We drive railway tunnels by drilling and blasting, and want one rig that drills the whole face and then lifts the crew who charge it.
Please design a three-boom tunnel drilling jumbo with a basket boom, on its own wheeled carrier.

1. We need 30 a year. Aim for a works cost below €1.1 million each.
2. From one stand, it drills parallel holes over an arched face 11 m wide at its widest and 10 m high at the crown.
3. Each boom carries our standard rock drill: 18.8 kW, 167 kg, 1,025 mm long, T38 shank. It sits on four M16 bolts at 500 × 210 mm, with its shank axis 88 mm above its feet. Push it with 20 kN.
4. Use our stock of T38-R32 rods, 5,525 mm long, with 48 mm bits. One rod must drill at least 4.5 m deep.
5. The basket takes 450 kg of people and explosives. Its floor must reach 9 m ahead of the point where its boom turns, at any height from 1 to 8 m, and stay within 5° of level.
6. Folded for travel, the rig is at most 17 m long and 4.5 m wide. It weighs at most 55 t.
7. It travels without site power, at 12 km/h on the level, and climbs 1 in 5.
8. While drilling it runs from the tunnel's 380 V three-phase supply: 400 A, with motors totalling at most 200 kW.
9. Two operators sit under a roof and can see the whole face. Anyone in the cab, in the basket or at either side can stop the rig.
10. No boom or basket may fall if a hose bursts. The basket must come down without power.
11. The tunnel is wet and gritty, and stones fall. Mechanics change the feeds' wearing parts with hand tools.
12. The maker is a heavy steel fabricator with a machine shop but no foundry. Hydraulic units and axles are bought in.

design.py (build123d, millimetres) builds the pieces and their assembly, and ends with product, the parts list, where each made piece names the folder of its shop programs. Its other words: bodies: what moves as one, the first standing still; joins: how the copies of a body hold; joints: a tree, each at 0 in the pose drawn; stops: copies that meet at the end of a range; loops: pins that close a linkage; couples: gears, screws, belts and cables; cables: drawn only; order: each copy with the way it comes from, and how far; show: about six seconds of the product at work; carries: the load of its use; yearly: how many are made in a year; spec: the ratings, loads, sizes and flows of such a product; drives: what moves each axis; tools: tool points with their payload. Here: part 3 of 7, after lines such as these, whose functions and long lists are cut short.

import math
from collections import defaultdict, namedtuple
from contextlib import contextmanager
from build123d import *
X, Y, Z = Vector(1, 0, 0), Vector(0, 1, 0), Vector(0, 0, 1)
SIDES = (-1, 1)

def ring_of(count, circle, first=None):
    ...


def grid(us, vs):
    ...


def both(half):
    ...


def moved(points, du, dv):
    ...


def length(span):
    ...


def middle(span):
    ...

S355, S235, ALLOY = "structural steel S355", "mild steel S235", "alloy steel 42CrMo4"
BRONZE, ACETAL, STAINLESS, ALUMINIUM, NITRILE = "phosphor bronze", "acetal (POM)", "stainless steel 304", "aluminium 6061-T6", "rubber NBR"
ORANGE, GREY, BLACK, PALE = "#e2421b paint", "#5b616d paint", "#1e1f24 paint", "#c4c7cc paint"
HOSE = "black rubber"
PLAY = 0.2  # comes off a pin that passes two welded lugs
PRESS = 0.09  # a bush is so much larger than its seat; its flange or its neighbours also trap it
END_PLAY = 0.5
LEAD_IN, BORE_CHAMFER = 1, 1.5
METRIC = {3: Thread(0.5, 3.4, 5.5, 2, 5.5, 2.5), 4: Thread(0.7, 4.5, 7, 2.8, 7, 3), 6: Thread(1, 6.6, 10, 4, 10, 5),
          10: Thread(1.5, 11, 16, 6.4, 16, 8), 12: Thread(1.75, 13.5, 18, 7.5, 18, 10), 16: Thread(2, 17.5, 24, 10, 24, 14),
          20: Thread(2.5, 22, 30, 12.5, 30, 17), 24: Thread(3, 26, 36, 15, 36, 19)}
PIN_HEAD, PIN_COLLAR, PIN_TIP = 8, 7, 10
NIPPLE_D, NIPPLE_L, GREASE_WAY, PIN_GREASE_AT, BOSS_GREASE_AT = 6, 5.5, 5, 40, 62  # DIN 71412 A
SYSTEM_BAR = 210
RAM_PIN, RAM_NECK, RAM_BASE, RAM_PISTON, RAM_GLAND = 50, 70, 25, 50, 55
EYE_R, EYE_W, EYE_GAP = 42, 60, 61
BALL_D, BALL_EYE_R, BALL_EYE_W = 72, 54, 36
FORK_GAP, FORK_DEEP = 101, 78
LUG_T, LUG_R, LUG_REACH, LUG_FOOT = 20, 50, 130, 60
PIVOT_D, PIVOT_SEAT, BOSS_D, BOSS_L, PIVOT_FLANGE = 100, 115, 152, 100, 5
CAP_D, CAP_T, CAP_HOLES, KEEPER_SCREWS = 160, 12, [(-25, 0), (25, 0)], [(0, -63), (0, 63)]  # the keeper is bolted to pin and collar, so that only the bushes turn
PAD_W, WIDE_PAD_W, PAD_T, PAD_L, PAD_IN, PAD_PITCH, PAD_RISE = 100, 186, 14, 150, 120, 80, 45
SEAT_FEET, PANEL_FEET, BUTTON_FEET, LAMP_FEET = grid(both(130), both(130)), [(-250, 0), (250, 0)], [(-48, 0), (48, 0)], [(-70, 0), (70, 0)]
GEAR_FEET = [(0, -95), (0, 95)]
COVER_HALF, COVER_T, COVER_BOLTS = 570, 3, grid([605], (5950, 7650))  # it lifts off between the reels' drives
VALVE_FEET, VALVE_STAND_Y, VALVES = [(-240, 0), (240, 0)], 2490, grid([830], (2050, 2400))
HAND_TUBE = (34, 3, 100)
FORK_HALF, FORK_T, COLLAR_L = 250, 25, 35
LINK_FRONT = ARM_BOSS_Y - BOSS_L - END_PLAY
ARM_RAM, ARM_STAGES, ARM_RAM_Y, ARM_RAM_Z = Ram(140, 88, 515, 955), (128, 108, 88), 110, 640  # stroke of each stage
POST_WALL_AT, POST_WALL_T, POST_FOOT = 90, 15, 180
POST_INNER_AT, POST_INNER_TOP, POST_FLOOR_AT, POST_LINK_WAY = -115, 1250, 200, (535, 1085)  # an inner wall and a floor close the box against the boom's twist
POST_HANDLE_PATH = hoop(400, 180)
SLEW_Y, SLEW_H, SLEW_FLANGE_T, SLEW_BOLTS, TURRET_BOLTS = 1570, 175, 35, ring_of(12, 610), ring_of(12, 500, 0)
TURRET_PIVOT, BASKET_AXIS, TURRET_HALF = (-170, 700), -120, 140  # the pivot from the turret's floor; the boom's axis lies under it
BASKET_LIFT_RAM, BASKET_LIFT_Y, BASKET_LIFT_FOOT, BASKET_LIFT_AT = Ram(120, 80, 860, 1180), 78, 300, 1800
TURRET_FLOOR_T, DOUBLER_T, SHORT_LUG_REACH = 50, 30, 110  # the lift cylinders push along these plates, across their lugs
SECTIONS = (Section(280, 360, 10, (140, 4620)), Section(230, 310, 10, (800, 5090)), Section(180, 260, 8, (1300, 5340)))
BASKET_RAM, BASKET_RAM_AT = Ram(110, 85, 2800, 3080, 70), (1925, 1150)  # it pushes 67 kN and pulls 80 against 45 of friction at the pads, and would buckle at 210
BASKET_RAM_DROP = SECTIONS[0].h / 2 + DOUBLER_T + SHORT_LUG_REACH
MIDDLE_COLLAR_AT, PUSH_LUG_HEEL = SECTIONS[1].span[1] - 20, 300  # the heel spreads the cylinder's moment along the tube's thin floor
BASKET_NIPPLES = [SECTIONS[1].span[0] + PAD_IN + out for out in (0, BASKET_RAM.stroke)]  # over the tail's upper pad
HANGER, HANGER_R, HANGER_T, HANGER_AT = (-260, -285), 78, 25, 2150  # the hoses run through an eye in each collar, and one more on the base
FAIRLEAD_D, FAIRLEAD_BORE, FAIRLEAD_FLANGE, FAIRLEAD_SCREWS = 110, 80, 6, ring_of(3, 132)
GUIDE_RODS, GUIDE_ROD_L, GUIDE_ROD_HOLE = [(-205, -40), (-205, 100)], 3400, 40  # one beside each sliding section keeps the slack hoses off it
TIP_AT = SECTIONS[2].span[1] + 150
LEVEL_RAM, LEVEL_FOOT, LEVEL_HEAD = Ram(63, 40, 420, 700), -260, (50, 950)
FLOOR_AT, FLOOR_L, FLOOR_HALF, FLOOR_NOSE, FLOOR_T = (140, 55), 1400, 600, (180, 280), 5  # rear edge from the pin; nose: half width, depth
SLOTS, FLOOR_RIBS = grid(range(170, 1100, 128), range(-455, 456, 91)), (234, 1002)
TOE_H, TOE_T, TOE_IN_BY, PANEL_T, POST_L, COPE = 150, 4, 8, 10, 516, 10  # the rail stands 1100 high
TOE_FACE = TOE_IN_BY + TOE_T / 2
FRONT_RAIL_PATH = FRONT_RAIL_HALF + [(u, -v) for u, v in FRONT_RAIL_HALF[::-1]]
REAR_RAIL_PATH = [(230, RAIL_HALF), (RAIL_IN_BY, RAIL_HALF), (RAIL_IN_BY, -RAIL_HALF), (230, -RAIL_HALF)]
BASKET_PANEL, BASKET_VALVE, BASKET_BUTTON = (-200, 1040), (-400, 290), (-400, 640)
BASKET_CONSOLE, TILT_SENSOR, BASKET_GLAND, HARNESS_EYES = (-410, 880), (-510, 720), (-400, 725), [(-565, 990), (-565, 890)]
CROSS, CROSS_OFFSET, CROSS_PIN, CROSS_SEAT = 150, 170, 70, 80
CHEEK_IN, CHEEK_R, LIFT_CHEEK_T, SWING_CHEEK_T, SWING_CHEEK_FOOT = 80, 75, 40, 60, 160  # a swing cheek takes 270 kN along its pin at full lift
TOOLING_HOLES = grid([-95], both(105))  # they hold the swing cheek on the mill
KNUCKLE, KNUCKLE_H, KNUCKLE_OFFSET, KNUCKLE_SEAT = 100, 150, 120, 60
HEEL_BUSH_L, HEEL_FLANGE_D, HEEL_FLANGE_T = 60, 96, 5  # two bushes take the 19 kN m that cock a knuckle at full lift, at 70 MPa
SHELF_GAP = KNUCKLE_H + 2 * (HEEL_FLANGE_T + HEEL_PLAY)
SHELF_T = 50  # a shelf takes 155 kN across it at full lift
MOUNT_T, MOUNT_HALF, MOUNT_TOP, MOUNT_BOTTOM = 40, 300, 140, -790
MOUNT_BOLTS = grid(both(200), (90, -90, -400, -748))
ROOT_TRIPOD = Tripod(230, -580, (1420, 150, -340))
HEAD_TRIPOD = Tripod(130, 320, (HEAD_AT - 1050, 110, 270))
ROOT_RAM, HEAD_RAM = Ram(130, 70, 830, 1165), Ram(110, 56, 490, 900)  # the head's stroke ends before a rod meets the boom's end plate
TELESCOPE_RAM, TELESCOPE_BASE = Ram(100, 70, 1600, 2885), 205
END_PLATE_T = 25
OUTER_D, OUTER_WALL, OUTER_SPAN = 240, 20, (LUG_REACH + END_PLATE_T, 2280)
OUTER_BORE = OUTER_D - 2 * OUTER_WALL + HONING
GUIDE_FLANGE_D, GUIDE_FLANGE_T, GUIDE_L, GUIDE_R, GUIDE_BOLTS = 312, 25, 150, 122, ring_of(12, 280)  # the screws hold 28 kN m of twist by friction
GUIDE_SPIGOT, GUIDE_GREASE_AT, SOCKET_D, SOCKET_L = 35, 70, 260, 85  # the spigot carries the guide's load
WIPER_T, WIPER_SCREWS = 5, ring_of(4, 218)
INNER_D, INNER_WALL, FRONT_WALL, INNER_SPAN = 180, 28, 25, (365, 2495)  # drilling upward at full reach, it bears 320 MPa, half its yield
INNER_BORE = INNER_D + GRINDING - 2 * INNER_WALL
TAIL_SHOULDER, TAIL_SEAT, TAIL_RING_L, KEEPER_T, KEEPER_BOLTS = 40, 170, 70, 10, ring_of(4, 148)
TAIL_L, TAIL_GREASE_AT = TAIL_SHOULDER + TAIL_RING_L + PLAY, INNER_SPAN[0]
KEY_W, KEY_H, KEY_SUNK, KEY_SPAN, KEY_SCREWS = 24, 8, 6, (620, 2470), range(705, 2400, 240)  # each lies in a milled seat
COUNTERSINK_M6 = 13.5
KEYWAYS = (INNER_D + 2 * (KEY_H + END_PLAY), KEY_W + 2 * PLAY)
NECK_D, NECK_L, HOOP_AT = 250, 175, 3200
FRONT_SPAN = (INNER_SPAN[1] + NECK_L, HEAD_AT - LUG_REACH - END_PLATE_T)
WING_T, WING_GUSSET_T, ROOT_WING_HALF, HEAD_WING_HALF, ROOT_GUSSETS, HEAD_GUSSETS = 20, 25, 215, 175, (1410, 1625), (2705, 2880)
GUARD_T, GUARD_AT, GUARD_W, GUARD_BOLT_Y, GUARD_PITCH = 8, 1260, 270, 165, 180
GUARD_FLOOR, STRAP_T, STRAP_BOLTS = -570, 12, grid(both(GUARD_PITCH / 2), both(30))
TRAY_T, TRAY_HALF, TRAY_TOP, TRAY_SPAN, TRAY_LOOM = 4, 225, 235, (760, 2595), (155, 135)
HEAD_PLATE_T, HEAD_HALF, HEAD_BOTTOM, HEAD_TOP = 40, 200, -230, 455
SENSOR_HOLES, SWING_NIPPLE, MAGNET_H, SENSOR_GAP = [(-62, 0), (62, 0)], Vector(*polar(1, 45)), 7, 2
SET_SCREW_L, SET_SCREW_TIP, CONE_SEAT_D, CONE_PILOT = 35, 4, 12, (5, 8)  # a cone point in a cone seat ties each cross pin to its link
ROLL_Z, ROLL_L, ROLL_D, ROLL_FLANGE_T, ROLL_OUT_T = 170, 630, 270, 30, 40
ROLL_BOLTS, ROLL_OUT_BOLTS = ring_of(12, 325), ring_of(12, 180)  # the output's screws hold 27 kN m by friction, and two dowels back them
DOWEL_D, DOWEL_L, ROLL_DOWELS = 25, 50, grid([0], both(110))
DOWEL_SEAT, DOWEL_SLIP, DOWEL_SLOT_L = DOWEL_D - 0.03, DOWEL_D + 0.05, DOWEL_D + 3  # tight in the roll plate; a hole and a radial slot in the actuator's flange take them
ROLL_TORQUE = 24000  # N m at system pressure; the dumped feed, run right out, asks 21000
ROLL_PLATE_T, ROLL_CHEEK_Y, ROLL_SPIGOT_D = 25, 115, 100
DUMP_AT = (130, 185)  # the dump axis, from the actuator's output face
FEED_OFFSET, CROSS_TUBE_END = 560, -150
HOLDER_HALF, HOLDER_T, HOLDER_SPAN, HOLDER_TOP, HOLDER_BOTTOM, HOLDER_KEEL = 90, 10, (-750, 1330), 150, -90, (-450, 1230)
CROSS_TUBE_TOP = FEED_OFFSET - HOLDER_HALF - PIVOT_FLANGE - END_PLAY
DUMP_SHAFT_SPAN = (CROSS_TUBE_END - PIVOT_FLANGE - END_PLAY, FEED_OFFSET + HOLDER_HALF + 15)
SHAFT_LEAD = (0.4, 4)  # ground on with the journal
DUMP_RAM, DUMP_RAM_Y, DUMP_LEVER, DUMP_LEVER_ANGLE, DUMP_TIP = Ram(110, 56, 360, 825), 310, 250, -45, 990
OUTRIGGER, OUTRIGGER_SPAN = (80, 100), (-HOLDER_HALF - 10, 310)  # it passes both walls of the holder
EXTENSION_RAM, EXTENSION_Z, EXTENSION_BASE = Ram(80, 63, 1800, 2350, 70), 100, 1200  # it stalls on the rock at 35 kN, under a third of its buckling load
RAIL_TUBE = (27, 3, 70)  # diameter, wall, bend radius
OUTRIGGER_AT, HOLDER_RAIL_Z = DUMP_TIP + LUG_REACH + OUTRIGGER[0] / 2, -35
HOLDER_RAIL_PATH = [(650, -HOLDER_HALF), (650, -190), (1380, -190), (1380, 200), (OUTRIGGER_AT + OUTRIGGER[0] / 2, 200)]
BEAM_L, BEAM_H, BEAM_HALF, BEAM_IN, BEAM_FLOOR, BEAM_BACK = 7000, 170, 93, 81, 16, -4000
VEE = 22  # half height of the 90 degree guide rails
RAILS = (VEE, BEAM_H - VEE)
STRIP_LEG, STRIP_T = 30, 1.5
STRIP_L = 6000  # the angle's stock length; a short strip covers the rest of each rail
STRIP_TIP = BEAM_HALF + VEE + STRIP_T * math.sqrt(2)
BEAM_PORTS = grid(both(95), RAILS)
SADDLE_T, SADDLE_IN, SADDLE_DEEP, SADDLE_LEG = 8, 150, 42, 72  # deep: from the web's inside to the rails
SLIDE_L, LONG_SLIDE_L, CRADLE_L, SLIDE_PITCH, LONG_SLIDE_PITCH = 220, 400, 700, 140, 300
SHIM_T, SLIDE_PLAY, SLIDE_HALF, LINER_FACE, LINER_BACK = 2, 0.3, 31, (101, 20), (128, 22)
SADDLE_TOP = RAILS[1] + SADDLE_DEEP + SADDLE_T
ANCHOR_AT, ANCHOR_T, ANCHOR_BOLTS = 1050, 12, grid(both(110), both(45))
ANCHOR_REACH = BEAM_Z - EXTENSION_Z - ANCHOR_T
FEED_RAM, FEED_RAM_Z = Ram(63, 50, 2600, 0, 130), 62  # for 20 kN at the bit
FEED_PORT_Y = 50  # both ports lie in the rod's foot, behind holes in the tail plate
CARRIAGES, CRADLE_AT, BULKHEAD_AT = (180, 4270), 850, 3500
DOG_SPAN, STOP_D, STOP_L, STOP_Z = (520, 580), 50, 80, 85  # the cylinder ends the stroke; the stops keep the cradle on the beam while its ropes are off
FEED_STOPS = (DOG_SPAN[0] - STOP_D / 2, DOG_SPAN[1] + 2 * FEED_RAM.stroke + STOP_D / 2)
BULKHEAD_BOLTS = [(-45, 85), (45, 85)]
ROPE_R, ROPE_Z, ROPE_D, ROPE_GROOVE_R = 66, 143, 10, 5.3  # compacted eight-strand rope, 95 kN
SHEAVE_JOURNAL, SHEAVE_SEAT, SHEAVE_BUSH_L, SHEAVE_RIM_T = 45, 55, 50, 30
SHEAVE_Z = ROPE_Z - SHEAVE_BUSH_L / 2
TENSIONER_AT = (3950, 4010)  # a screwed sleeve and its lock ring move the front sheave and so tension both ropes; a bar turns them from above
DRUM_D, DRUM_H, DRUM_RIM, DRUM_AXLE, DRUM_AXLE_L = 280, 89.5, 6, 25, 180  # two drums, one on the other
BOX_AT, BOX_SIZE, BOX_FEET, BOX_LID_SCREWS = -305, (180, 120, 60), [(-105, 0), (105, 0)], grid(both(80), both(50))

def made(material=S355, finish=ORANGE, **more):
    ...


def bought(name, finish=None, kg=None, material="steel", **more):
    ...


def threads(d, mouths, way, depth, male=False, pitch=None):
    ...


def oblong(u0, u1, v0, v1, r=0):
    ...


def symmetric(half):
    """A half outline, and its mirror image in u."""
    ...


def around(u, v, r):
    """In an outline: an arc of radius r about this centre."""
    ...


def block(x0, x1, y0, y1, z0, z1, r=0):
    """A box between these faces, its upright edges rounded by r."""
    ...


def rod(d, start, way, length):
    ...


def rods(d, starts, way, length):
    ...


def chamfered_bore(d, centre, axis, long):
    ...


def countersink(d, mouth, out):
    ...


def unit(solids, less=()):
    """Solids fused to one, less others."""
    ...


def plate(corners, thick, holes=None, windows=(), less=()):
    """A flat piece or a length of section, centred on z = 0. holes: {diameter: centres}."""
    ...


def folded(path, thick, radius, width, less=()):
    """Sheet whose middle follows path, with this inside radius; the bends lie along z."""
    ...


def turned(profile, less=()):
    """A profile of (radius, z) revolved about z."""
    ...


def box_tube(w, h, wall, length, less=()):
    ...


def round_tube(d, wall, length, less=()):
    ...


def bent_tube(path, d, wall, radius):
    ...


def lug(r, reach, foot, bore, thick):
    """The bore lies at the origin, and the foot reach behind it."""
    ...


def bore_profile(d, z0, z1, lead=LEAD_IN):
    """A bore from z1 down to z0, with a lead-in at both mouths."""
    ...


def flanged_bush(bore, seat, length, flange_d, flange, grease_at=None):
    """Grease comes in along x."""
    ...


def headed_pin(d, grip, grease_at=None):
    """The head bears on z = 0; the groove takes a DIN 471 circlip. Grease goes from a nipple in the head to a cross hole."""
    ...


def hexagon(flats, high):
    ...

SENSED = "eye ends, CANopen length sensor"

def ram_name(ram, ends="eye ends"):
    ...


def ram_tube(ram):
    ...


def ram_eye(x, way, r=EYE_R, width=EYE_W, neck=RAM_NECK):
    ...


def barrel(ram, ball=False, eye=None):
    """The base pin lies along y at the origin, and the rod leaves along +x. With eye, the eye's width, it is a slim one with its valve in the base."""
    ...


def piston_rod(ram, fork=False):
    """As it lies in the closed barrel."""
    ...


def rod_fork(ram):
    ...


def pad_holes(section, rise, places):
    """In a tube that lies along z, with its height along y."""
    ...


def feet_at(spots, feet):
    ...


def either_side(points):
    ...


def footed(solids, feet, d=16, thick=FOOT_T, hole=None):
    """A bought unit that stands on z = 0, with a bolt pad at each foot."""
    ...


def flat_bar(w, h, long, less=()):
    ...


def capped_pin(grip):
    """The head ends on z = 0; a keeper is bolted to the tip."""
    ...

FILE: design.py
@made()
def make_post_floor():
    """It keeps the box square over the arm's pin, and has a drain hole."""
    return plate(oblong(POST_INNER_AT + POST_WALL_T / 2, POST_WALL_AT - POST_WALL_T / 2, *both(FORK_HALF)), POST_WALL_T, {30: [(0, 0)]})


@made()
def make_post_web():
    return plate(oblong(0, 1000, *both(FORK_HALF)), 15)


@made()
def make_post_top():
    return plate(oblong(-460, 100, *both(FORK_HALF)), 15)


@made()
def make_post_spacer():
    return round_tube(140, 15, FORK_HALF + LINK_FRONT)


@made(S235)
def make_post_handle():
    return bent_tube(POST_HANDLE_PATH, *HAND_TUBE)


ARM_CYLINDER = f"three-stage telescopic hydraulic cylinder 140/{ARM_RAM.rod} x {3 * ARM_RAM.stroke}, eye ends, load-holding valve, CANopen length sensor, {SYSTEM_BAR} bar"


def arm_stage(k):
    """Stage 0 is the barrel. Each stage has a piston collar that stops at the gland of the one around it."""
    sizes = (ARM_RAM.bore + 22, *ARM_STAGES)
    d, tail = sizes[k], RAM_NECK + RAM_BASE * k
    solids = [rod(d + 8 - PLAY, (tail, 0, 0), X, RAM_PISTON)] if k else ram_eye(0, 1)
    if k == len(ARM_STAGES):
        return unit([*solids, rod(d, (tail, 0, 0), X, ARM_RAM.closed - RAM_NECK - tail), *ram_eye(ARM_RAM.closed, -1)], [rod(RAM_PIN, (ARM_RAM.closed, -EYE_W, 0), Y, 2 * EYE_W)])
    inner = sizes[k + 1]
    room = [rod(inner + 8, (tail + RAM_BASE, 0, 0), X, ARM_RAM.stroke + RAM_PISTON), rod(inner + PLAY, (tail + RAM_BASE, 0, 0), X, ARM_RAM.closed)]
    return unit([*solids, rod(d, (tail, 0, 0), X, ARM_RAM.stroke + 240)], [*room, rod(RAM_PIN, (0, -EYE_W, 0), Y, 2 * EYE_W)])


@bought(ARM_CYLINDER, BLACK)
def make_arm_cylinder_barrel():
    return arm_stage(0)


@bought(ARM_CYLINDER, "chrome")
def make_arm_cylinder_first_stage():
    return arm_stage(1)


@bought(ARM_CYLINDER, "chrome")
def make_arm_cylinder_second_stage():
    return arm_stage(2)


@bought(ARM_CYLINDER, "chrome")
def make_arm_cylinder_rod():
    return arm_stage(3)


# ---------------------------------------------------------------- basket boom

SLEW_DRIVE = "slewing ring with self-locking worm gear and hydraulic motor, 560 mm, 28000 N m, with CANopen encoder"


@bought(SLEW_DRIVE, PALE, 82)
def make_slewing_base():
    solids = [rod(656, (0, 0, 0), Z, SLEW_FLANGE_T), rod(570, (0, 0, 0), Z, SLEW_H - 41), rod(100, (-290, -120, 95), Y, 240)]
    return unit(solids, [rod(460 + PLAY, (0, 0, 0), Z, SLEW_H), rod(521, (0, 0, 40 - PLAY), Z, 30 + 2 * PLAY), rod(572, (0, 0, SLEW_H - 41), Z, 60),
                         *rods(METRIC[20].clear, SLEW_BOLTS, Z, SLEW_FLANGE_T), *rods(36, [(*p, SLEW_FLANGE_T) for p in SLEW_BOLTS], Z, SLEW_H)])


@bought(SLEW_DRIVE, PALE, 95, threads=threads(20, [(*p, SLEW_H) for p in TURRET_BOLTS], -Z, 36))
def make_slewing_ring():
    return unit([rod(570, (0, 0, SLEW_H), -Z, 40), rod(460, (0, 0, 5), Z, SLEW_H - 5), rod(520, (0, 0, 40), Z, 30)], [rod(360, (0, 0, 0), Z, SLEW_H), *rods(20, [(*p, SLEW_H) for p in TURRET_BOLTS], -Z, 36)])


@made()
def make_turret_floor():
    return plate([(375, -180, 20), (375, 180, 20), around(0, 0, 300)], TURRET_FLOOR_T, {METRIC[20].clear: TURRET_BOLTS, 150: [(0, 0)]})


@made()
def make_turret_cheek():
    return plate([(-220, 0), (330, 0), (330, 180, 30), (120, 240, 60), around(*TURRET_PIVOT, 125)], FORK_T, {BOSS_D: [TURRET_PIVOT], 90: [(BASKET_LIFT_FOOT, SHORT_LUG_REACH)]})


@made()
def make_short_lug():
    return lug(LUG_R, SHORT_LUG_REACH, LUG_FOOT, RAM_PIN, LUG_T)


@made(ALLOY, "steel")
def make_turret_pin():
    return capped_pin(2 * (TURRET_HALF + PIVOT_FLANGE + END_PLAY + COLLAR_L))


@made(ALLOY, "steel")
def make_basket_pin():
    return capped_pin(2 * (BOSS_L + PIVOT_FLANGE + END_PLAY + COLLAR_L))


def boom_section(k, pads, pins=(), nipples=()):
    section = SECTIONS[k]
    centre = middle(section.span)
    holes = [*pad_holes(section, PAD_RISE, [at - centre for at in pads]), *rods(RAM_PIN, [(-section.w, -PAD_RISE, at - centre) for at in pins], X, 2 * section.w),
             *rods(NIPPLE_D, [(0, 0, at - centre) for at in nipples], Y, section.h)]
    return box_tube(section.w, section.h, section.wall, length(section.span), holes)


@made()
def make_basket_boom_base():
    return boom_section(0, [SECTIONS[0].span[1] - PAD_IN], nipples=BASKET_NIPPLES)


@made()
def make_basket_boom_middle():
    return boom_section(1, [SECTIONS[1].span[0] + PAD_IN, SECTIONS[1].span[1] - PAD_IN], [BASKET_RAM_AT[1]])


@made()
def make_basket_boom_fly():
    return boom_section(2, [SECTIONS[2].span[0] + PAD_IN], [BASKET_RAM_AT[1] + BASKET_RAM.closed])


def hose_eye():
    return {FAIRLEAD_D + END_PLAY: [HANGER], 6: moved(FAIRLEAD_SCREWS, *HANGER)}

def mouth_collar(section, guide_rod):
    w, h = section.w / 2, section.h / 2
    flank = [(-w - 32, guide_rod[1] + 75, 20)] if guide_rod[1] < 0 else []
    shape = [(w + 32, -h - 32, 30), (w + 32, h + 32, 30), (-w - 32, h + 32, 30), *flank, around(*guide_rod, 45), around(*HANGER, HANGER_R), (40 - w, -h - 32, 20)]
    return plate(shape, HANGER_T, {**hose_eye(), GUIDE_ROD_HOLE: [guide_rod]}, [oblong(*both(w), *both(h), 2 * section.wall - 2)])


@made()
def make_base_collar():
    return mouth_collar(SECTIONS[0], GUIDE_RODS[0])


@made()
def make_middle_collar():
    return mouth_collar(SECTIONS[1], GUIDE_RODS[1])


@made()
def make_hose_hanger():
    side = -SECTIONS[0].w / 2
    return plate([(side, -60), around(*HANGER, HANGER_R), (side, -160)], HANGER_T, hose_eye())


@made(ACETAL, "black plastic")
def make_fairlead():
    """Both its mouths are flared, for the sleeve to slide through."""
    r, flange = FAIRLEAD_D / 2, HANGER_R - 3
    profile = [(flange, -FAIRLEAD_FLANGE), (flange, 0), (r, 0), (r, HANGER_T - LEAD_IN), (r - LEAD_IN, HANGER_T), *bore_profile(FAIRLEAD_BORE, -FAIRLEAD_FLANGE, HANGER_T, 8)]
    return turned(profile, rods(METRIC[6].clear, FAIRLEAD_SCREWS, -Z, FAIRLEAD_FLANGE))


@made(S235)
def make_guide_rod():
    return round_tube(*HAND_TUBE[:2], GUIDE_ROD_L)


@made()
def make_heel_plate():
    return plate(oblong(*both(SECTIONS[0].w / 2), -195, 215, 10), 20)


@made()
def make_heel_cheek():
    return plate([(SECTIONS[0].span[0] - 20, -180), (SECTIONS[0].span[0] - 20, 205), around(0, -BASKET_AXIS, 105)], 25, {BOSS_D: [(0, -BASKET_AXIS)]})


@made()
def make_boom_doubler():
    return plate(oblong(BASKET_LIFT_AT - 130, BASKET_RAM_AT[0] + 130, *both(138), 20), DOUBLER_T)


@made()
def make_push_lug():
    """Its front butts on the collar."""
    reach = BASKET_RAM_DROP - SECTIONS[1].h / 2
    ahead = MIDDLE_COLLAR_AT - HANGER_T / 2 - BASKET_RAM_AT[0] - BASKET_RAM.closed
    return plate([(-reach, -PUSH_LUG_HEEL), (15 - reach, -PUSH_LUG_HEEL), (-90, -60, 30), around(0, 0, LUG_R), (40 - reach, ahead), (-reach, ahead)], LUG_T, {RAM_PIN: [(0, 0)]})


@made()
def make_tip_plate():
    w, h = SECTIONS[2].w / 2 + 10, SECTIONS[2].h / 2 + 10
    return plate([(-w, -h, 15), (w, -h, 15), (w, h, 15), (-w, h, 15), (-w, 60, 10), (-w - 45, 60, 10), around(*GUIDE_RODS[1], 30), (-w - 80, 0, 30), (-w, 0, 10)], 20, {40: [(0, -90)]})


@made()
def make_tip_cheek():
    return lug(105, TIP_AT - SECTIONS[2].span[1] - 20, 125, BOSS_D, 20)


@bought(ram_name(BASKET_LIFT_RAM, SENSED), BLACK)
def make_basket_lift_barrel():
    return barrel(BASKET_LIFT_RAM)


@bought(ram_name(BASKET_LIFT_RAM, SENSED), "chrome")
def make_basket_lift_rod():
    return piston_rod(BASKET_LIFT_RAM)


@bought(ram_name(BASKET_RAM, SENSED), BLACK)
def make_basket_outer_barrel():
    return barrel(BASKET_RAM)


@bought(ram_name(BASKET_RAM, SENSED), "chrome")
def make_basket_outer_rod():
    return piston_rod(BASKET_RAM)


@bought(ram_name(BASKET_RAM, SENSED + ", fed through the rod"), BLACK)
def make_basket_inner_barrel():
    return barrel(BASKET_RAM, eye=SECTIONS[1].w - 2 * SECTIONS[1].wall - 1)


@bought(ram_name(BASKET_RAM, SENSED + ", fed through the rod"), "chrome")
def make_basket_inner_rod():
    return piston_rod(BASKET_RAM)


@bought(ram_name(LEVEL_RAM, SENSED), BLACK)
def make_levelling_barrel():
    return barrel(LEVEL_RAM)


@bought(ram_name(LEVEL_RAM, SENSED), "chrome")
def make_levelling_rod():
    return piston_rod(LEVEL_RAM)


MAST_IN = BOSS_L + PIVOT_FLANGE + END_PLAY


@made()
def make_basket_mast():
    """It rises behind the floor, and runs on under it as a rib."""
    rear, top = FLOOR_AT
    shape = [around(0, 0, 112), (rear + 400, -25), (rear + FLOOR_L - 15, top - 35), (rear + FLOOR_L - 15, top), (rear, top), (rear, LEVEL_HEAD[1] + ANCHOR_REACH), (-35, LEVEL_HEAD[1] + ANCHOR_REACH)]
    return plate(shape, 15, {BOSS_D: [(0, 0)], 70: [LEVEL_HEAD]})


@made()
def make_mast_head():
    return plate(oblong(-45, FLOOR_AT[0], *both(MAST_IN + 25), 10), 15)


@made(S235)
def make_basket_floor():
    nose, deep = FLOOR_NOSE
    with BuildPart() as part:
        with BuildSketch():
            Polygon((0, -FLOOR_HALF), (FLOOR_L - deep, -FLOOR_HALF), (FLOOR_L, -nose), (FLOOR_L, nose), (FLOOR_L - deep, FLOOR_HALF), (0, FLOOR_HALF), align=None)
            with Locations(*SLOTS):
                SlotOverall(100, 24, rotation=-30, mode=Mode.SUBTRACT)
        extrude(amount=FLOOR_T / 2, both=True)
    return part.part


@made(S235)
def make_floor_rib():
    return flat_bar(10, 40, FLOOR_HALF - MAST_IN - 20)


@made(S235)
def make_toe_board():
    nose, deep = FLOOR_NOSE
    side, front = FLOOR_HALF - TOE_IN_BY, FLOOR_L - TOE_IN_BY
    return folded([(TOE_FACE, side), (FLOOR_L - deep - 3, side), (front, nose - 2), (front, 0)], TOE_T, 6, TOE_H)


def coped_post(foot):
    """Notched for a rail along x at its top, and at its foot if that reaches below z = 0."""
    d, wall, _ = HAND_TUBE
    rails = [POST_L + d / 2, -d / 2] if foot else [POST_L + d / 2]
    stock = Z * -foot, Z, foot + POST_L + COPE
    return unit([rod(d, *stock)], [rod(d - 2 * wall, *stock), *rods(d, [(-d, 0, z) for z in rails], X, 2 * d)])


@made(S235)
def make_basket_post():
    return coped_post(0)


@made(S235)
def make_upper_basket_post():
    return coped_post(COPE)


@made(S235)
def make_basket_front_rail():
    return bent_tube(FRONT_RAIL_PATH, *HAND_TUBE)


@made(S235)
def make_basket_rear_rail():
    return bent_tube(REAR_RAIL_PATH, *HAND_TUBE)


@made(S235)
def make_basket_panel():
    """It runs on as the rear toe board."""
    edge, top = BASKET_PANEL
    shape = [(-FLOOR_HALF, 0), (FLOOR_HALF, 0), (FLOOR_HALF, TOE_H), (edge, TOE_H, 20), (edge, top, 20), (-FLOOR_HALF, top, 20)]
    screws = feet_at([BASKET_BUTTON, TILT_SENSOR], BUTTON_FEET) + moved(GEAR_FEET, *BASKET_CONSOLE)
    return plate(shape, PANEL_T, {10: moved([(v, u) for u, v in VALVE_FEET], *BASKET_VALVE), 6: screws, 32: [BASKET_GLAND, *HARNESS_EYES]})


@bought("basket console 24 V, CANopen, IP67, with two proportional joysticks and enabling switches", "black plastic", 3.5, "PA6")
def make_basket_console():
    sticks = [(x, 84, 90) for x in both(65)]
    return footed([block(*both(110), *both(84), 0, 150, 12), *rods(18, sticks, Y, 40), *rods(36, [(x, y + 30, z) for x, y, z in sticks], Y, 60)], GEAR_FEET, 6, 6)


@bought("two-channel safety inclinometer 24 V 1 W, CANopen, with a contact that opens beyond 5 degrees, M12 plug", BLACK, 0.4, "aluminium")
def make_inclinometer():
    return footed([block(*both(36), *both(30), 0, 35, 6), rod(14, (0, 0, 20), -Y, 45)], BUTTON_FEET, 6, 6)


# ---------------------------------------------------------------- drill boom

def shelf(spread):
    half = [(spread + LUG_FOOT, -LUG_REACH), around(spread, 0, LUG_R), (spread - 90, -60, 20)]
    return plate(symmetric(half), SHELF_T, {RAM_PIN: grid(both(spread), [0])})


def cheek(thick, foot, greased_from, holes=None):
    ways = [chamfered_bore(CROSS_SEAT, (0, 0, 0), Z, thick), rod(NIPPLE_D, (0, 0, 0), greased_from, CROSS)]
    return plate([(-LUG_REACH, -foot), around(0, 0, CHEEK_R), (-LUG_REACH, foot)], thick, holes, less=[*ways, *rods(6, [(*p, thick / 2) for p in SENSOR_HOLES], -Z, 14)])


def cheek_bush(thick):
    return flanged_bush(CROSS_PIN, CROSS_SEAT, thick - 1, 100, CHEEK_IN - CROSS / 2 - END_PLAY, thick / 2)


@made()
def make_boom_base_plate():
    half = [(MOUNT_HALF, MOUNT_BOTTOM, 40), (MOUNT_HALF, -450), (255, -300), (255, MOUNT_TOP, 40)]
    return plate(symmetric(half), MOUNT_T, {METRIC[24].clear: MOUNT_BOLTS, 6: moved(BOX_FEET, 0, BOX_AT)})


@made()
def make_lift_cheek():
    return cheek(LIFT_CHEEK_T, CHEEK_R, Y)


@made()
def make_swing_cheek():
    return cheek(SWING_CHEEK_T, SWING_CHEEK_FOOT, SWING_NIPPLE, {METRIC[6].clear: TOOLING_HOLES})


@made()
def make_root_shelf():
    return shelf(ROOT_TRIPOD.spread)


@made()
def make_head_shelf():
    return shelf(HEAD_TRIPOD.spread)


@made(ALLOY)
def make_cross_link():
    """Two bores that cross. A set screw locks each pin, so that the angle sensor on the cheek reads it."""
    r, far = CROSS / 2, (CROSS_OFFSET, 0, 0)
    holes = [chamfered_bore(CROSS_PIN, (0, 0, 0), Z, CROSS), chamfered_bore(CROSS_PIN, far, Y, CROSS), rod(16, (0, 0, 0), Y, CROSS), rod(16, far, -Z, CROSS)]
    return plate([(CROSS_OFFSET + r, -r), (CROSS_OFFSET + r, r), around(0, 0, r)], CROSS, less=holes)


SET_SCREW_CONE = (16 - SET_SCREW_TIP) / 2


@bought("cone-point set screw ISO 4027, M16 x 35, 45H", "blackened steel", threads=threads(16, [(0, 0, 0)], -Z, SET_SCREW_L - SET_SCREW_CONE, male=True))
def make_set_screw():
    return turned([(0, -SET_SCREW_L), (SET_SCREW_TIP / 2, -SET_SCREW_L), (8, SET_SCREW_CONE - SET_SCREW_L), (8, 0), (0, 0)], [Pos(0, 0, -10) * hexagon(8, 10)])


@made(BRONZE, "bronze")
def make_lift_bush():
    return cheek_bush(LIFT_CHEEK_T)


@made(BRONZE, "bronze")
def make_swing_bush():
    return cheek_bush(SWING_CHEEK_T)


def cross_pin(cheek_t):
    """It has a cone seat toward +x, and its tip is tapped for the sensor's magnet."""
    half, (pilot, deep) = CHEEK_IN + cheek_t, CONE_PILOT
    seat = ((CROSS_PIN - PLAY) / 2, 0, half)
    return unit([headed_pin(CROSS_PIN, 2 * half)], [countersink(CONE_SEAT_D, seat, X), rod(pilot, seat, -X, deep), rod(6, Z * (2 * half + PIN_TIP), -Z, 12)])


@made(ALLOY, "steel")
def make_lift_pin():
    return cross_pin(LIFT_CHEEK_T)


@made(ALLOY, "steel")
def make_swing_pin():
    return cross_pin(SWING_CHEEK_T)


@bought("screw-in position magnet M6 for a magnetic angle sensor", "stainless steel", 0.02, STAINLESS, threads=threads(6, [(0, 0, 0)], -Z, 9, male=True))
def make_sensor_magnet():
    return unit([hexagon(19, MAGNET_H), rod(6, (0, 0, 0), -Z, 9)])


@bought("absolute magnetic angle sensor for pin ends, CANopen, 24 V 1 W, M12 plug", BLACK, 0.7, "aluminium")
def make_angle_sensor():
    body = [rod(146, (0, 0, 0), Z, 6), rod(100, (0, 0, 0), Z, 38), rod(14, (0, 45, 26), Y, 25)]
    return unit(body, [rod(88, (0, 0, 0), Z, PIN_TIP + MAGNET_H + SENSOR_GAP), *rods(METRIC[6].clear, SENSOR_HOLES, Z, 6)])


@made(ALLOY)
def make_cylinder_knuckle():
    """The shelf pin lies along y through its tall heel, and the fork pin along z."""
    r, half = KNUCKLE / 2, KNUCKLE_H / 2
    holes = [chamfered_bore(KNUCKLE_SEAT, (0, 0, 0), Y, KNUCKLE_H), chamfered_bore(KNUCKLE_SEAT, (KNUCKLE_OFFSET, 0, 0), Z, KNUCKLE), rod(NIPPLE_D, (0, 0, 0), Z, KNUCKLE)]
    return plate([(-r, -half), (r, -half), around(KNUCKLE_OFFSET, 0, r), (r, half), (-r, half)], KNUCKLE, less=holes)


@made(BRONZE, "bronze")
def make_heel_bush():
    return flanged_bush(RAM_PIN, KNUCKLE_SEAT, HEEL_BUSH_L, HEEL_FLANGE_D, HEEL_FLANGE_T)


@made(BRONZE, "bronze")
def make_knuckle_bush():
    r, half = (KNUCKLE_SEAT + PRESS) / 2, KNUCKLE / 2
    return turned([(r, -half), (r, half - 2 * LEAD_IN), (r - LEAD_IN, half), *bore_profile(RAM_PIN, -half, half)], [rod(GREASE_WAY, (0, 0, 0), X, KNUCKLE)])


@made(ALLOY, "steel")
def make_fork_pin():
    return headed_pin(RAM_PIN, FORK_GAP + 2 * LUG_T, PIN_GREASE_AT)


@made(ALLOY, "steel")
def make_shelf_pin():
    return headed_pin(RAM_PIN, SHELF_GAP + 2 * SHELF_T)


def bearing_ball():
    with BuildPart() as part:
        Sphere(BALL_D / 2, rotation=(90, 0, 0))
        add(rod(RAM_PIN + 6, (0, -EYE_W / 2, 0), Y, EYE_W))
        add(rod(RAM_PIN, (0, -EYE_W, 0), Y, 2 * EYE_W), mode=Mode.SUBTRACT)
    return part.part


@bought(ram_name(ROOT_RAM, "ball eye and fork"), BLACK)
def make_root_cylinder_barrel():
    return barrel(ROOT_RAM, ball=True)


@bought(ram_name(ROOT_RAM, "ball eye and fork"), "chrome")
def make_root_cylinder_rod():
    return piston_rod(ROOT_RAM, fork=True)


@bought(ram_name(ROOT_RAM, "ball eye and fork"), ORANGE)
def make_root_cylinder_fork():
    return rod_fork(ROOT_RAM)


@bought(ram_name(ROOT_RAM, "ball eye and fork"), "steel")
def make_root_cylinder_ball():
    return bearing_ball()


@bought(ram_name(HEAD_RAM, "ball eye and fork"), BLACK)
def make_head_cylinder_barrel():
    return barrel(HEAD_RAM, ball=True)


@bought(ram_name(HEAD_RAM, "ball eye and fork"), "chrome")
def make_head_cylinder_rod():
    return piston_rod(HEAD_RAM, fork=True)


@bought(ram_name(HEAD_RAM, "ball eye and fork"), ORANGE)
def make_head_cylinder_fork():
    return rod_fork(HEAD_RAM)


@bought(ram_name(HEAD_RAM, "ball eye and fork"), "steel")
def make_head_cylinder_ball():
    return bearing_ball()


@made()
def make_root_end_plate():
    return plate(oblong(*both(130), *both(130), 30), END_PLATE_T, {40: [(0, 0)]})


@made()
def make_head_end_plate():
    return plate(oblong(*both(130), *both(104), 40), END_PLATE_T, {40: [(0, 0)]})


@made()
def make_outer_boom_tube():
    pin = TELESCOPE_BASE - middle(OUTER_SPAN)
    holes = [rod(RAM_PIN, (-OUTER_D, 0, pin), X, 2 * OUTER_D), rod(36, (0, 0, pin + 30), Y, OUTER_D), rod(NIPPLE_D, Z * (TAIL_GREASE_AT - middle(OUTER_SPAN)), -Y, OUTER_D)]
    return round_tube(OUTER_D, (OUTER_D - OUTER_BORE) / 2, length(OUTER_SPAN), holes)


@made()
def make_boom_flange():
    """A socket over the tube's end; the same bore centres the guide."""
    outside = [(GUIDE_FLANGE_D / 2, 0), (GUIDE_FLANGE_D / 2, GUIDE_FLANGE_T), (SOCKET_D / 2, GUIDE_FLANGE_T), (SOCKET_D / 2, SOCKET_L)]
    return turned([*outside, *bore_profile(OUTER_D, 0, SOCKET_L)], rods(16, GUIDE_BOLTS, Z, GUIDE_FLANGE_T))


@made(BRONZE)
def make_boom_guide():
    """Its two keyways keep the inner tube from turning."""
    spigot, flange = (OUTER_D - PLAY) / 2, GUIDE_FLANGE_D / 2
    outside = [(spigot - LEAD_IN, -GUIDE_SPIGOT), (spigot, LEAD_IN - GUIDE_SPIGOT), (spigot, 0), (flange, 0), (flange, GUIDE_FLANGE_T), (GUIDE_R, GUIDE_FLANGE_T), (GUIDE_R, GUIDE_L - 2), (GUIDE_R - 2, GUIDE_L)]
    keyways = block(*both(KEYWAYS[0] / 2), *both(KEYWAYS[1] / 2), -GUIDE_L, GUIDE_L)
    return turned([*outside, *bore_profile(INNER_D + 2 * PLAY, -GUIDE_SPIGOT, GUIDE_L)],
                  [keyways, *rods(METRIC[16].clear, GUIDE_BOLTS, Z, GUIDE_FLANGE_T), rod(NIPPLE_D, Z * GUIDE_GREASE_AT, -Y, GUIDE_FLANGE_D), *rods(6, [(*p, GUIDE_L) for p in WIPER_SCREWS], -Z, 12)])


def keyed_ring(thick, gap):
    """It follows the inner tube and its keys at this gap."""
    r, side, top = INNER_D / 2 + gap, KEY_W / 2 + gap, INNER_D / 2 + KEY_H + gap
    return plate(2 * GUIDE_R - 4, thick, {2 * r: [(0, 0)], METRIC[6].clear: WIPER_SCREWS}, [oblong(*both(top), *both(side))])


@made(NITRILE, HOSE)
def make_boom_wiper():
    return keyed_ring(WIPER_T, 0)


@made(S235)
def make_wiper_keeper():
    return keyed_ring(COVER_T, 3)


def wing_gusset(d, half):
    """Between a tube and the wing that lies under it."""
    r = d / 2
    return plate([(r / 2, -r), (half, -r), (half, 15 - r), (0.8 * r, r / 2), (r / 2, 0)], WING_GUSSET_T, {d: [(0, 0)]})


@made()
def make_root_wing():
    return plate(symmetric([(ROOT_WING_HALF, 1110, 20), (ROOT_WING_HALF, 1640), (60, 2050, 20)]), WING_T, {12: moved(grid(both(GUARD_BOLT_Y), both(GUARD_PITCH / 2)), 0, GUARD_AT)})


@made()
def make_root_wing_gusset():
    return wing_gusset(OUTER_D, ROOT_WING_HALF)


@made()
def make_root_ball_lug():
    rise = -ROOT_TRIPOD.ball[2] - OUTER_D / 2 - WING_T
    return plate([around(0, 0, LUG_R), (230, rise - 20), (230, rise), (-LUG_R, rise)], LUG_T, {RAM_PIN: [(0, 0)]})


@made(S235)
def make_cylinder_guard():
    top = (GUARD_T - OUTER_D) / 2
    path = [(130, top), (240, top), (345, -340), (320, GUARD_FLOOR), (3, GUARD_FLOOR)]
    strap = rods(10, [(v, GUARD_FLOOR - GUARD_T, u) for u, v in STRAP_BOLTS if v > 0], Y, 2 * GUARD_T)
    return folded(path, GUARD_T, 20, GUARD_W, [*strap, *rods(METRIC[12].clear, [(GUARD_BOLT_Y, top - GUARD_T, z) for z in both(GUARD_PITCH / 2)], Y, 2 * GUARD_T)])


@made(S235)
def make_guard_strap():
    return plate(oblong(*both(GUARD_W / 2), *both(55), 10), STRAP_T, {METRIC[10].clear: STRAP_BOLTS})


@made(ALLOY, "chrome")
def make_inner_boom_tube():
    centre, floor = middle(INNER_SPAN), INNER_D / 2 - KEY_SUNK
    with BuildPart() as part:
        add(round_tube(INNER_D, (INNER_D - INNER_BORE) / 2, length(INNER_SPAN)))
        for side in SIDES:
            with BuildSketch(Plane((side * floor, 0, middle(KEY_SPAN) - centre), x_dir=Z, z_dir=X * side)):
                SlotCenterToCenter(length(KEY_SPAN), KEY_W)
            extrude(amount=2 * KEY_SUNK, mode=Mode.SUBTRACT)
            add(rods(6, [(side * floor, 0, at - centre) for at in KEY_SCREWS], X * -side, 13), mode=Mode.SUBTRACT)
    return part.part


@made(ALLOY, "chrome")
def make_boom_key():
    mouths = [((KEY_H + KEY_SUNK) / 2, 0, at - middle(KEY_SPAN)) for at in KEY_SCREWS]
    return flat_bar(KEY_H + KEY_SUNK, KEY_W, length(KEY_SPAN), [*rods(METRIC[6].clear, mouths, -X, KEY_H + KEY_SUNK), *[countersink(COUNTERSINK_M6, p, X) for p in mouths]])


@made(finish="steel")
def make_boom_tail():
    """The wear ring lies between a shoulder and a bolted keeper."""
    seat = (TAIL_SEAT - PLAY) / 2
    outside = [(INNER_D / 2, 0), (INNER_D / 2, TAIL_SHOULDER), (seat, TAIL_SHOULDER), (seat, TAIL_L - 2), (seat - LEAD_IN, TAIL_L)]
    return turned([*outside, *bore_profile(INNER_BORE, 0, TAIL_L)], rods(10, [(*p, TAIL_L) for p in KEEPER_BOLTS], -Z, 20))


@made(finish="steel")
def make_tail_keeper():
    return plate(TAIL_SEAT + 20, KEEPER_T, {INNER_BORE: [(0, 0)], METRIC[10].clear: KEEPER_BOLTS})


@made(BRONZE, "bronze")
def make_tail_wear_ring():
    r = OUTER_BORE / 2 - PLAY
    return turned([(r, 0), (r, TAIL_RING_L - 4), (r - 2, TAIL_RING_L), *bore_profile(TAIL_SEAT, 0, TAIL_RING_L)])


@made(ALLOY)
def make_boom_neck():
    bore = INNER_BORE / 2
    return turned([(bore, 0), (NECK_D / 2 - 10, 0), (NECK_D / 2, 10), (NECK_D / 2, 110), (INNER_D / 2 + 4, NECK_L), (bore, NECK_L)])


@made(ALLOY)
def make_front_boom_tube():
    return round_tube(INNER_D, FRONT_WALL, length(FRONT_SPAN), [rod(RAM_PIN, (-INNER_D, 0, TELESCOPE_BASE + TELESCOPE_RAM.closed - middle(FRONT_SPAN)), X, 2 * INNER_D)])


@made()
def make_head_wing():
    return plate(symmetric([(HEAD_WING_HALF, -170, 20), (HEAD_WING_HALF, 70), (50, 250, 20)]), WING_T)


@made()
def make_head_wing_gusset():
    return wing_gusset(INNER_D, HEAD_WING_HALF)


@made()
def make_head_ball_lug():
    drop = INNER_D / 2 + WING_T - HEAD_TRIPOD.ball[2]
    return plate([around(0, 0, LUG_R), (-155, drop + 20), (-155, drop), (LUG_R, drop)], LUG_T, {RAM_PIN: [(0, 0)]})


@made()
def make_tray_bracket():
    half = [(60, -150, 20), (TRAY_HALF, 30), (TRAY_HALF, TRAY_TOP - 75), (TRAY_HALF - 75, TRAY_TOP)]
    return plate(symmetric(half), 10, {NECK_D: [(0, 0)], 106: either_side([TRAY_LOOM])})


@made(S235)
def make_hose_hoop():
    half = [(70, -108, 40), (130, -35, 20), (350, -35, 70), (350, 125, 70), (170, 125, 40), (110, 106, 40)]
    return plate(symmetric(half), 12, {INNER_D: [(0, 0)]}, [oblong(*sorted((side * 130, side * 334)), -19, 109, 54) for side in SIDES])


@made(S235)
def make_hose_tray():
    side, top = TRAY_HALF + TRAY_T / 2, TRAY_TOP + TRAY_T / 2
    return folded(symmetric([(side, 30), (side, top - 70), (side - 70, top)]), TRAY_T, 6, length(TRAY_SPAN))


@bought(ram_name(TELESCOPE_RAM, SENSED), BLACK)
def make_telescope_cylinder_barrel():
    return barrel(TELESCOPE_RAM, eye=187)


@bought(ram_name(TELESCOPE_RAM, SENSED), "chrome")
def make_telescope_cylinder_rod():
    return piston_rod(TELESCOPE_RAM)


@made(ALLOY, "steel")
def make_long_tube_pin():
    return headed_pin(RAM_PIN, SECTIONS[1].w)


@made(ALLOY, "steel")
def make_telescope_pin():
    return headed_pin(RAM_PIN, OUTER_D)


@made(ALLOY, "steel")
def make_tube_pin():
    return headed_pin(RAM_PIN, INNER_D)


@made()
def make_head_plate():
    return plate(symmetric([(HEAD_HALF, HEAD_BOTTOM, 15), (HEAD_HALF, HEAD_TOP, 20)]), HEAD_PLATE_T, {20: moved(ROLL_BOLTS, 0, ROLL_Z)})


@made()
def make_head_chin():
    return plate(symmetric([(HEAD_HALF - 5, 0), (HEAD_HALF - 5, 170), (110, 240, 20)]), 15, {18: [(v, LUG_REACH + u) for u, v in SENSOR_HOLES]})


@made()
def make_head_gusset():
    return plate([(0, 0), (165, 0), (165, 30), (25, 260), (0, 260)], 15)


ROLL_ACTUATOR = f"helical rotary actuator, 360 degrees, {ROLL_TORQUE} N m at {SYSTEM_BAR} bar, with bearings, counterbalance valve and CANopen encoder"


@bought(ROLL_ACTUATOR, BLACK, 200)
def make_roll_actuator_housing():
    body = [rod(ROLL_D + 100, (0, 0, 0), Z, ROLL_FLANGE_T), rod(ROLL_D, (0, 0, 0), Z, ROLL_L), rod(ROLL_D + 16, (0, 0, ROLL_L - 130), Z, 130), block(-26, 26, 100, ROLL_D / 2 + 45, 230, 400)]
    return unit(body, [rod(140 + PLAY, (0, 0, 60), Z, ROLL_L), rod(190, (0, 0, 60), Z, 61), *rods(METRIC[20].clear, ROLL_BOLTS, Z, ROLL_FLANGE_T)])


@bought(ROLL_ACTUATOR, BLACK, 95, threads=threads(20, [(*p, 0) for p in ROLL_OUT_BOLTS], -Z, 37))
def make_roll_actuator_shaft():
    """The output face lies on z = 0. The slot's flanks take torque, and leave the distance between the dowels free."""
    hole, slot = ROLL_DOWELS
    tail, r, high = 60 + END_PLAY - ROLL_L - ROLL_OUT_T, ROLL_SPIGOT_D / 2, ROLL_PLATE_T - 5
    body = [rod(ROLL_D, (0, 0, 0), -Z, ROLL_OUT_T - END_PLAY), rod(140, (0, 0, 0), -Z, -tail), rod(188, (0, 0, tail), Z, 60), turned([(0, 0), (r, 0), (r, high - LEAD_IN), (r - LEAD_IN, high), (0, high)])]
    with BuildPart() as part:
        add(unit(body, rods(20, ROLL_OUT_BOLTS, -Z, 37)))
        with BuildSketch():
            with Locations(hole):
                Circle(DOWEL_SLIP / 2)
            with Locations(slot):
                SlotOverall(DOWEL_SLOT_L, DOWEL_SLIP, rotation=90)
        extrude(amount=ROLL_PLATE_T - DOWEL_L - 2 * LEAD_IN, mode=Mode.SUBTRACT)
    return part.part


@bought("hardened dowel pin ISO 8734, 25 m6 x 50", "steel")
def make_roll_dowel():
    r = DOWEL_D / 2
    return turned([(0, 0), (r - LEAD_IN, 0), (r, 3), (r, DOWEL_L - 3), (r - LEAD_IN, DOWEL_L), (0, DOWEL_L)])


@made()
def make_roll_plate():
    return plate(symmetric([(140, -150, 90), (140, 245, 20)]), ROLL_PLATE_T, {ROLL_SPIGOT_D + 1: [(0, 0)], METRIC[20].clear: ROLL_OUT_BOLTS, DOWEL_SEAT: ROLL_DOWELS})


@made()
def make_roll_cheek():
    return plate([(ROLL_PLATE_T, -80), (90, -80, 20), around(*DUMP_AT, 102), (ROLL_PLATE_T, 230)], 20, {BOSS_D: [DUMP_AT]})


@made()
def make_cross_tube():
    return round_tube(BOSS_D, 20, CROSS_TUBE_TOP - CROSS_TUBE_END - 2 * BOSS_L)


@made()
def make_dump_lever():
    return plate([around(0, 0, 105), (130, -82), around(DUMP_LEVER, 0, LUG_R), (130, 82)], LUG_T, {BOSS_D: [(0, 0)], RAM_PIN: [(DUMP_LEVER, 0)]})


@bought(ram_name(DUMP_RAM, SENSED), BLACK)
def make_dump_cylinder_barrel():
    return barrel(DUMP_RAM)


@bought(ram_name(DUMP_RAM, SENSED), "chrome")
def make_dump_cylinder_rod():
    return piston_rod(DUMP_RAM)


# ---------------------------------------------------------------- feed holder and feed

def saddle(long, pitch, less=()):
    """A channel astride the beam; the rails lie on y = 0."""
    side, web = SADDLE_IN + SADDLE_T / 2, SADDLE_DEEP + SADDLE_T / 2
    bolts = rods(METRIC[12].clear, [(-2 * side, 0, z) for z in both(pitch / 2)], X, 4 * side)
    return folded(symmetric([(side, SADDLE_DEEP - SADDLE_LEG), (side, web)]), SADDLE_T, 12, long, [*bolts, *less])


def slide_holes(d, pitch):
    return rods(d, [(SADDLE_IN, 0, z) for z in both(pitch / 2)], -X, SADDLE_IN)


def vee_slide(long, pitch):
    """The tips of the holder's bolts peg it."""
    root, (face, lip), (back, heel) = STRIP_TIP + SLIDE_PLAY, LINER_FACE, LINER_BACK
    return plate([(back, -heel), (back, heel), (face, lip), (face, root - face), (root, 0), (face, face - root), (face, -lip)], long, less=slide_holes(12.5, pitch))


def slide_holder(long, pitch):
    """Its ledge bears on the saddle's web."""
    outside, (face, lip), (back, heel) = SADDLE_IN - SHIM_T, LINER_FACE, LINER_BACK
    dovetail = [(face, lip + PLAY / 2), (back, heel + PLAY / 2)]
    shape = [(face, -SLIDE_HALF), (outside, -SLIDE_HALF), (outside, SLIDE_HALF), (outside - 12, SADDLE_DEEP), (face, SADDLE_DEEP), *dovetail, *[(u, -v) for u, v in dovetail[::-1]]]
    return plate(shape, long, less=slide_holes(12, pitch))


def slide_shim(long, pitch):
    return plate(oblong(*both(long / 2), *both(25), 5), SHIM_T, {METRIC[12].clear: grid(both(pitch / 2), [0])})

@made()
def make_holder_side():
    (rear, front), (heel, toe), (w, h) = HOLDER_SPAN, HOLDER_KEEL, OUTRIGGER
    shape = [(rear, HOLDER_TOP), (rear, 50, 20), (heel, HOLDER_BOTTOM), (toe, HOLDER_BOTTOM), (front, 50, 20), (front, HOLDER_TOP)]
    return plate(shape, HOLDER_T, {PIVOT_D: [(0, 0)], RAM_PIN: [(EXTENSION_BASE, EXTENSION_Z)]}, [oblong(OUTRIGGER_AT - w / 2, OUTRIGGER_AT + w / 2, *both(h / 2))])


@made()
def make_holder_top():
    return plate(oblong(*HOLDER_SPAN, *both(HOLDER_HALF)), HOLDER_T)


@made()
def make_holder_keel():
    return plate(oblong(*HOLDER_KEEL, *both(HOLDER_HALF)), HOLDER_T)


@made(ALLOY, "steel")
def make_dump_shaft():
    r, half = (PIVOT_D - PLAY) / 2, length(DUMP_SHAFT_SPAN) / 2
    return turned([(0, -half), (r, -half), (r, half - SHAFT_LEAD[1]), (r - SHAFT_LEAD[0], half), (0, half)], rods(16, [(*p, half) for p in CAP_HOLES], -Z, 30))


@made()
def make_holder_outrigger():
    return flat_bar(*OUTRIGGER, length(OUTRIGGER_SPAN))


@made()
def make_dump_lug():
    return lug(LUG_R, LUG_REACH, OUTRIGGER[1] / 2, RAM_PIN, LUG_T)


@made(S235)
def make_holder_rail():
    return bent_tube(HOLDER_RAIL_PATH, *RAIL_TUBE)


@made()
def make_holder_saddle():
    return saddle(LONG_SLIDE_L, LONG_SLIDE_PITCH)


@made(S235)
def make_carriage():
    return saddle(SLIDE_L, SLIDE_PITCH, [rod(20.5, (0, 0, 0), Y, SADDLE_LEG)])


@made(S235)
def make_drill_cradle():
    return saddle(CRADLE_L, LONG_SLIDE_PITCH)


@made(ACETAL, "black plastic")
def make_carriage_slide():
    return vee_slide(SLIDE_L, SLIDE_PITCH)


@made(ACETAL, "black plastic")
def make_long_slide():
    return vee_slide(LONG_SLIDE_L, LONG_SLIDE_PITCH)


@made(ALUMINIUM, "aluminium")
def make_slide_holder():
    return slide_holder(SLIDE_L, SLIDE_PITCH)


@made(ALUMINIUM, "aluminium")
def make_long_slide_holder():
    return slide_holder(LONG_SLIDE_L, LONG_SLIDE_PITCH)


@made(STAINLESS, "stainless steel")
def make_slide_shim():
    return slide_shim(SLIDE_L, SLIDE_PITCH)


@made(STAINLESS, "stainless steel")
def make_long_slide_shim():
    return slide_shim(LONG_SLIDE_L, LONG_SLIDE_PITCH)


@made(ALUMINIUM, "aluminium")
def make_feed_beam():
    """One extruded trough with four vee rails, tapped at both ends for the end plates. Nothing is welded to it."""
    tip, end = BEAM_HALF + VEE, BEAM_L / 2
    half = [(BEAM_HALF, 0), (tip, RAILS[0]), (BEAM_HALF, 2 * VEE), (BEAM_HALF, BEAM_H - 2 * VEE), (tip, RAILS[1]), (BEAM_HALF, BEAM_H), (BEAM_IN, BEAM_H),
            (BEAM_IN, BEAM_FLOOR + 10), (BEAM_IN - 10, BEAM_FLOOR)]
    ports = [rod(12, (*p, out * end), Z * -out, 36) for p, out in grid(BEAM_PORTS, SIDES)]
    anchor = rods(12, [(v, 0, ANCHOR_AT + u - end) for u, v in ANCHOR_BOLTS], Y, BEAM_FLOOR)
    sides = [rod(METRIC[d].clear, (-tip, v, u - end), X, 2 * tip) for d, spots in ((12, moved(BULKHEAD_BOLTS, BULKHEAD_AT, 0)), (16, grid(FEED_STOPS, [STOP_Z]))) for u, v in spots]
    return plate(symmetric(half), BEAM_L, less=[*ports, *anchor, *sides])


@made()
def make_feed_stop():
    return plate(STOP_D, STOP_L, less=[rod(16, (0, 0, -STOP_L / 2), Z, 28)])


@made(S235)
def make_cradle_dog():
    return plate(oblong(*DOG_SPAN, STOP_Z - 15, RAILS[1] + 15, 6), SADDLE_T)


def vee_strip(long):
    return plate([(0, 0), (STRIP_LEG, 0), (STRIP_LEG, STRIP_T), (STRIP_T, STRIP_T), (STRIP_T, STRIP_LEG), (0, STRIP_LEG)], long)


@made(STAINLESS, "stainless steel")
def make_guide_strip():
    return vee_strip(STRIP_L)


@made(STAINLESS, "stainless steel")
def make_rear_guide_strip():
    """It meets the long strip under the parked cradle's slides, so that a drilling stroke starts beyond the butt."""
    return vee_strip(BEAM_L - STRIP_L)


@made()
def make_beam_anchor():
    return plate(oblong(*both(140), *both(75), 15), ANCHOR_T, {METRIC[12].clear: ANCHOR_BOLTS})


@made()
def make_anchor_lug():
    return lug(LUG_R, ANCHOR_REACH, 75, RAM_PIN, LUG_T)


@bought(ram_name(EXTENSION_RAM, SENSED), BLACK)
def make_extension_cylinder_barrel():
    return barrel(EXTENSION_RAM, eye=2 * (HOLDER_HALF - HOLDER_T) - 1)


@bought(ram_name(EXTENSION_RAM, SENSED), "chrome")
def make_extension_cylinder_rod():
    return piston_rod(EXTENSION_RAM)


FEED_CYLINDER = ram_name(FEED_RAM, "fed through the rod, two hardened sheave journals, screwed rope tensioner and slide shoe, CANopen length sensor")
FEED_GLAND_AT = CARRIAGES[0] - 60
FEED_PISTON_AT = FEED_GLAND_AT + RAM_GLAND + FEED_RAM.stroke
FEED_JOURNALS = [(x, 0, SADDLE_TOP - SADDLE_T - FEED_RAM_Z) for x in CARRIAGES]


@bought(FEED_CYLINDER, BLACK, threads=threads(20, FEED_JOURNALS, -Z, 32))
def make_feed_cylinder_barrel():
    """The barrel travels, and carries a rope sheave at each end"""
    floor, end = FEED_PISTON_AT + RAM_PISTON + RAM_BASE, CARRIAGES[1] + 60
    body = [rod(ram_tube(FEED_RAM), (FEED_GLAND_AT, 0, 0), X, end - FEED_GLAND_AT), *[block(x - 35, x + 35, -25, 25, 20, SHEAVE_Z - FEED_RAM_Z) for x in CARRIAGES],
            *rods(SHEAVE_JOURNAL - PLAY, FEED_JOURNALS, -Z, 80), block(floor - 60, floor + 60, -25, 25, BEAM_FLOOR + 2 * END_PLAY - FEED_RAM_Z, -20)]
    room = [rod(FEED_RAM.rod + PLAY, (FEED_GLAND_AT, 0, 0), X, RAM_GLAND), rod(FEED_RAM.bore, (FEED_GLAND_AT + RAM_GLAND, 0, 0), X, FEED_RAM.stroke + RAM_PISTON)]
    rings = [rod(ram_tube(FEED_RAM) + 12, (x - 25, 0, 0), X, 50) for x in TENSIONER_AT]
    bar_holes = [rod(14, (x, *spot), Vector(0, *spot), 10) for x in TENSIONER_AT for spot in ring_of(8, ram_tube(FEED_RAM) - 4)]
    return unit([*body, *rings], [*room, *bar_holes, rod(FEED_RAM.bore, (floor, 0, 0), X, end), *rods(20, FEED_JOURNALS, -Z, 32)])


@bought(FEED_CYLINDER, "chrome", threads=threads(20, [(0, 0, 0)], X, 40))
def make_feed_cylinder_rod():
    foot = block(0, 60, *both(FEED_PORT_Y + 18), *both(28))
    return unit([foot, rod(FEED_RAM.rod, (0, 0, 0), X, FEED_PISTON_AT), rod(FEED_RAM.bore - PLAY, (FEED_PISTON_AT, 0, 0), X, RAM_PISTON)], [rod(20, (0, 0, 0), X, 40)])


@made(ALLOY, "steel")
def make_rope_sheave():
    hub, rim, groove, top = SHEAVE_SEAT / 2 + 10, ROPE_R + 8, ROPE_Z - SHEAVE_Z, SADDLE_TOP - SADDLE_T - SHEAVE_Z - END_PLAY
    low, high = (groove + dz for dz in both(SHEAVE_RIM_T / 2))
    tread = [(rim, groove - ROPE_GROOVE_R), around(ROPE_R, groove, ROPE_GROOVE_R), (rim, groove + ROPE_GROOVE_R)]
    return turned([(hub, 0), (hub, low), (rim, low), *tread, (rim, high), (hub, high), (hub, top), *bore_profile(SHEAVE_SEAT, 0, top)])


@bought("maintenance-free bronze bush with graphite plugs, 45 x 55 x 50, 100 MPa", "bronze", material=BRONZE)
def make_sheave_bush():
    r = SHEAVE_SEAT / 2 + 0.02
    return turned([(r, 0), (r, SHEAVE_BUSH_L - 2 * LEAD_IN), (r - LEAD_IN, SHEAVE_BUSH_L), *bore_profile(SHEAVE_JOURNAL, 0, SHEAVE_BUSH_L)])


@made(ACETAL, "black plastic")
def make_hose_drum():
    core, rim = DRUM_D / 2, DRUM_D / 2 + 25
    return turned([(rim, 0), (rim, DRUM_RIM), (core, DRUM_RIM), (core, DRUM_H - DRUM_RIM), (rim, DRUM_H - DRUM_RIM), (rim, DRUM_H), *bore_profile(DRUM_AXLE + END_PLAY, 0, DRUM_H)])
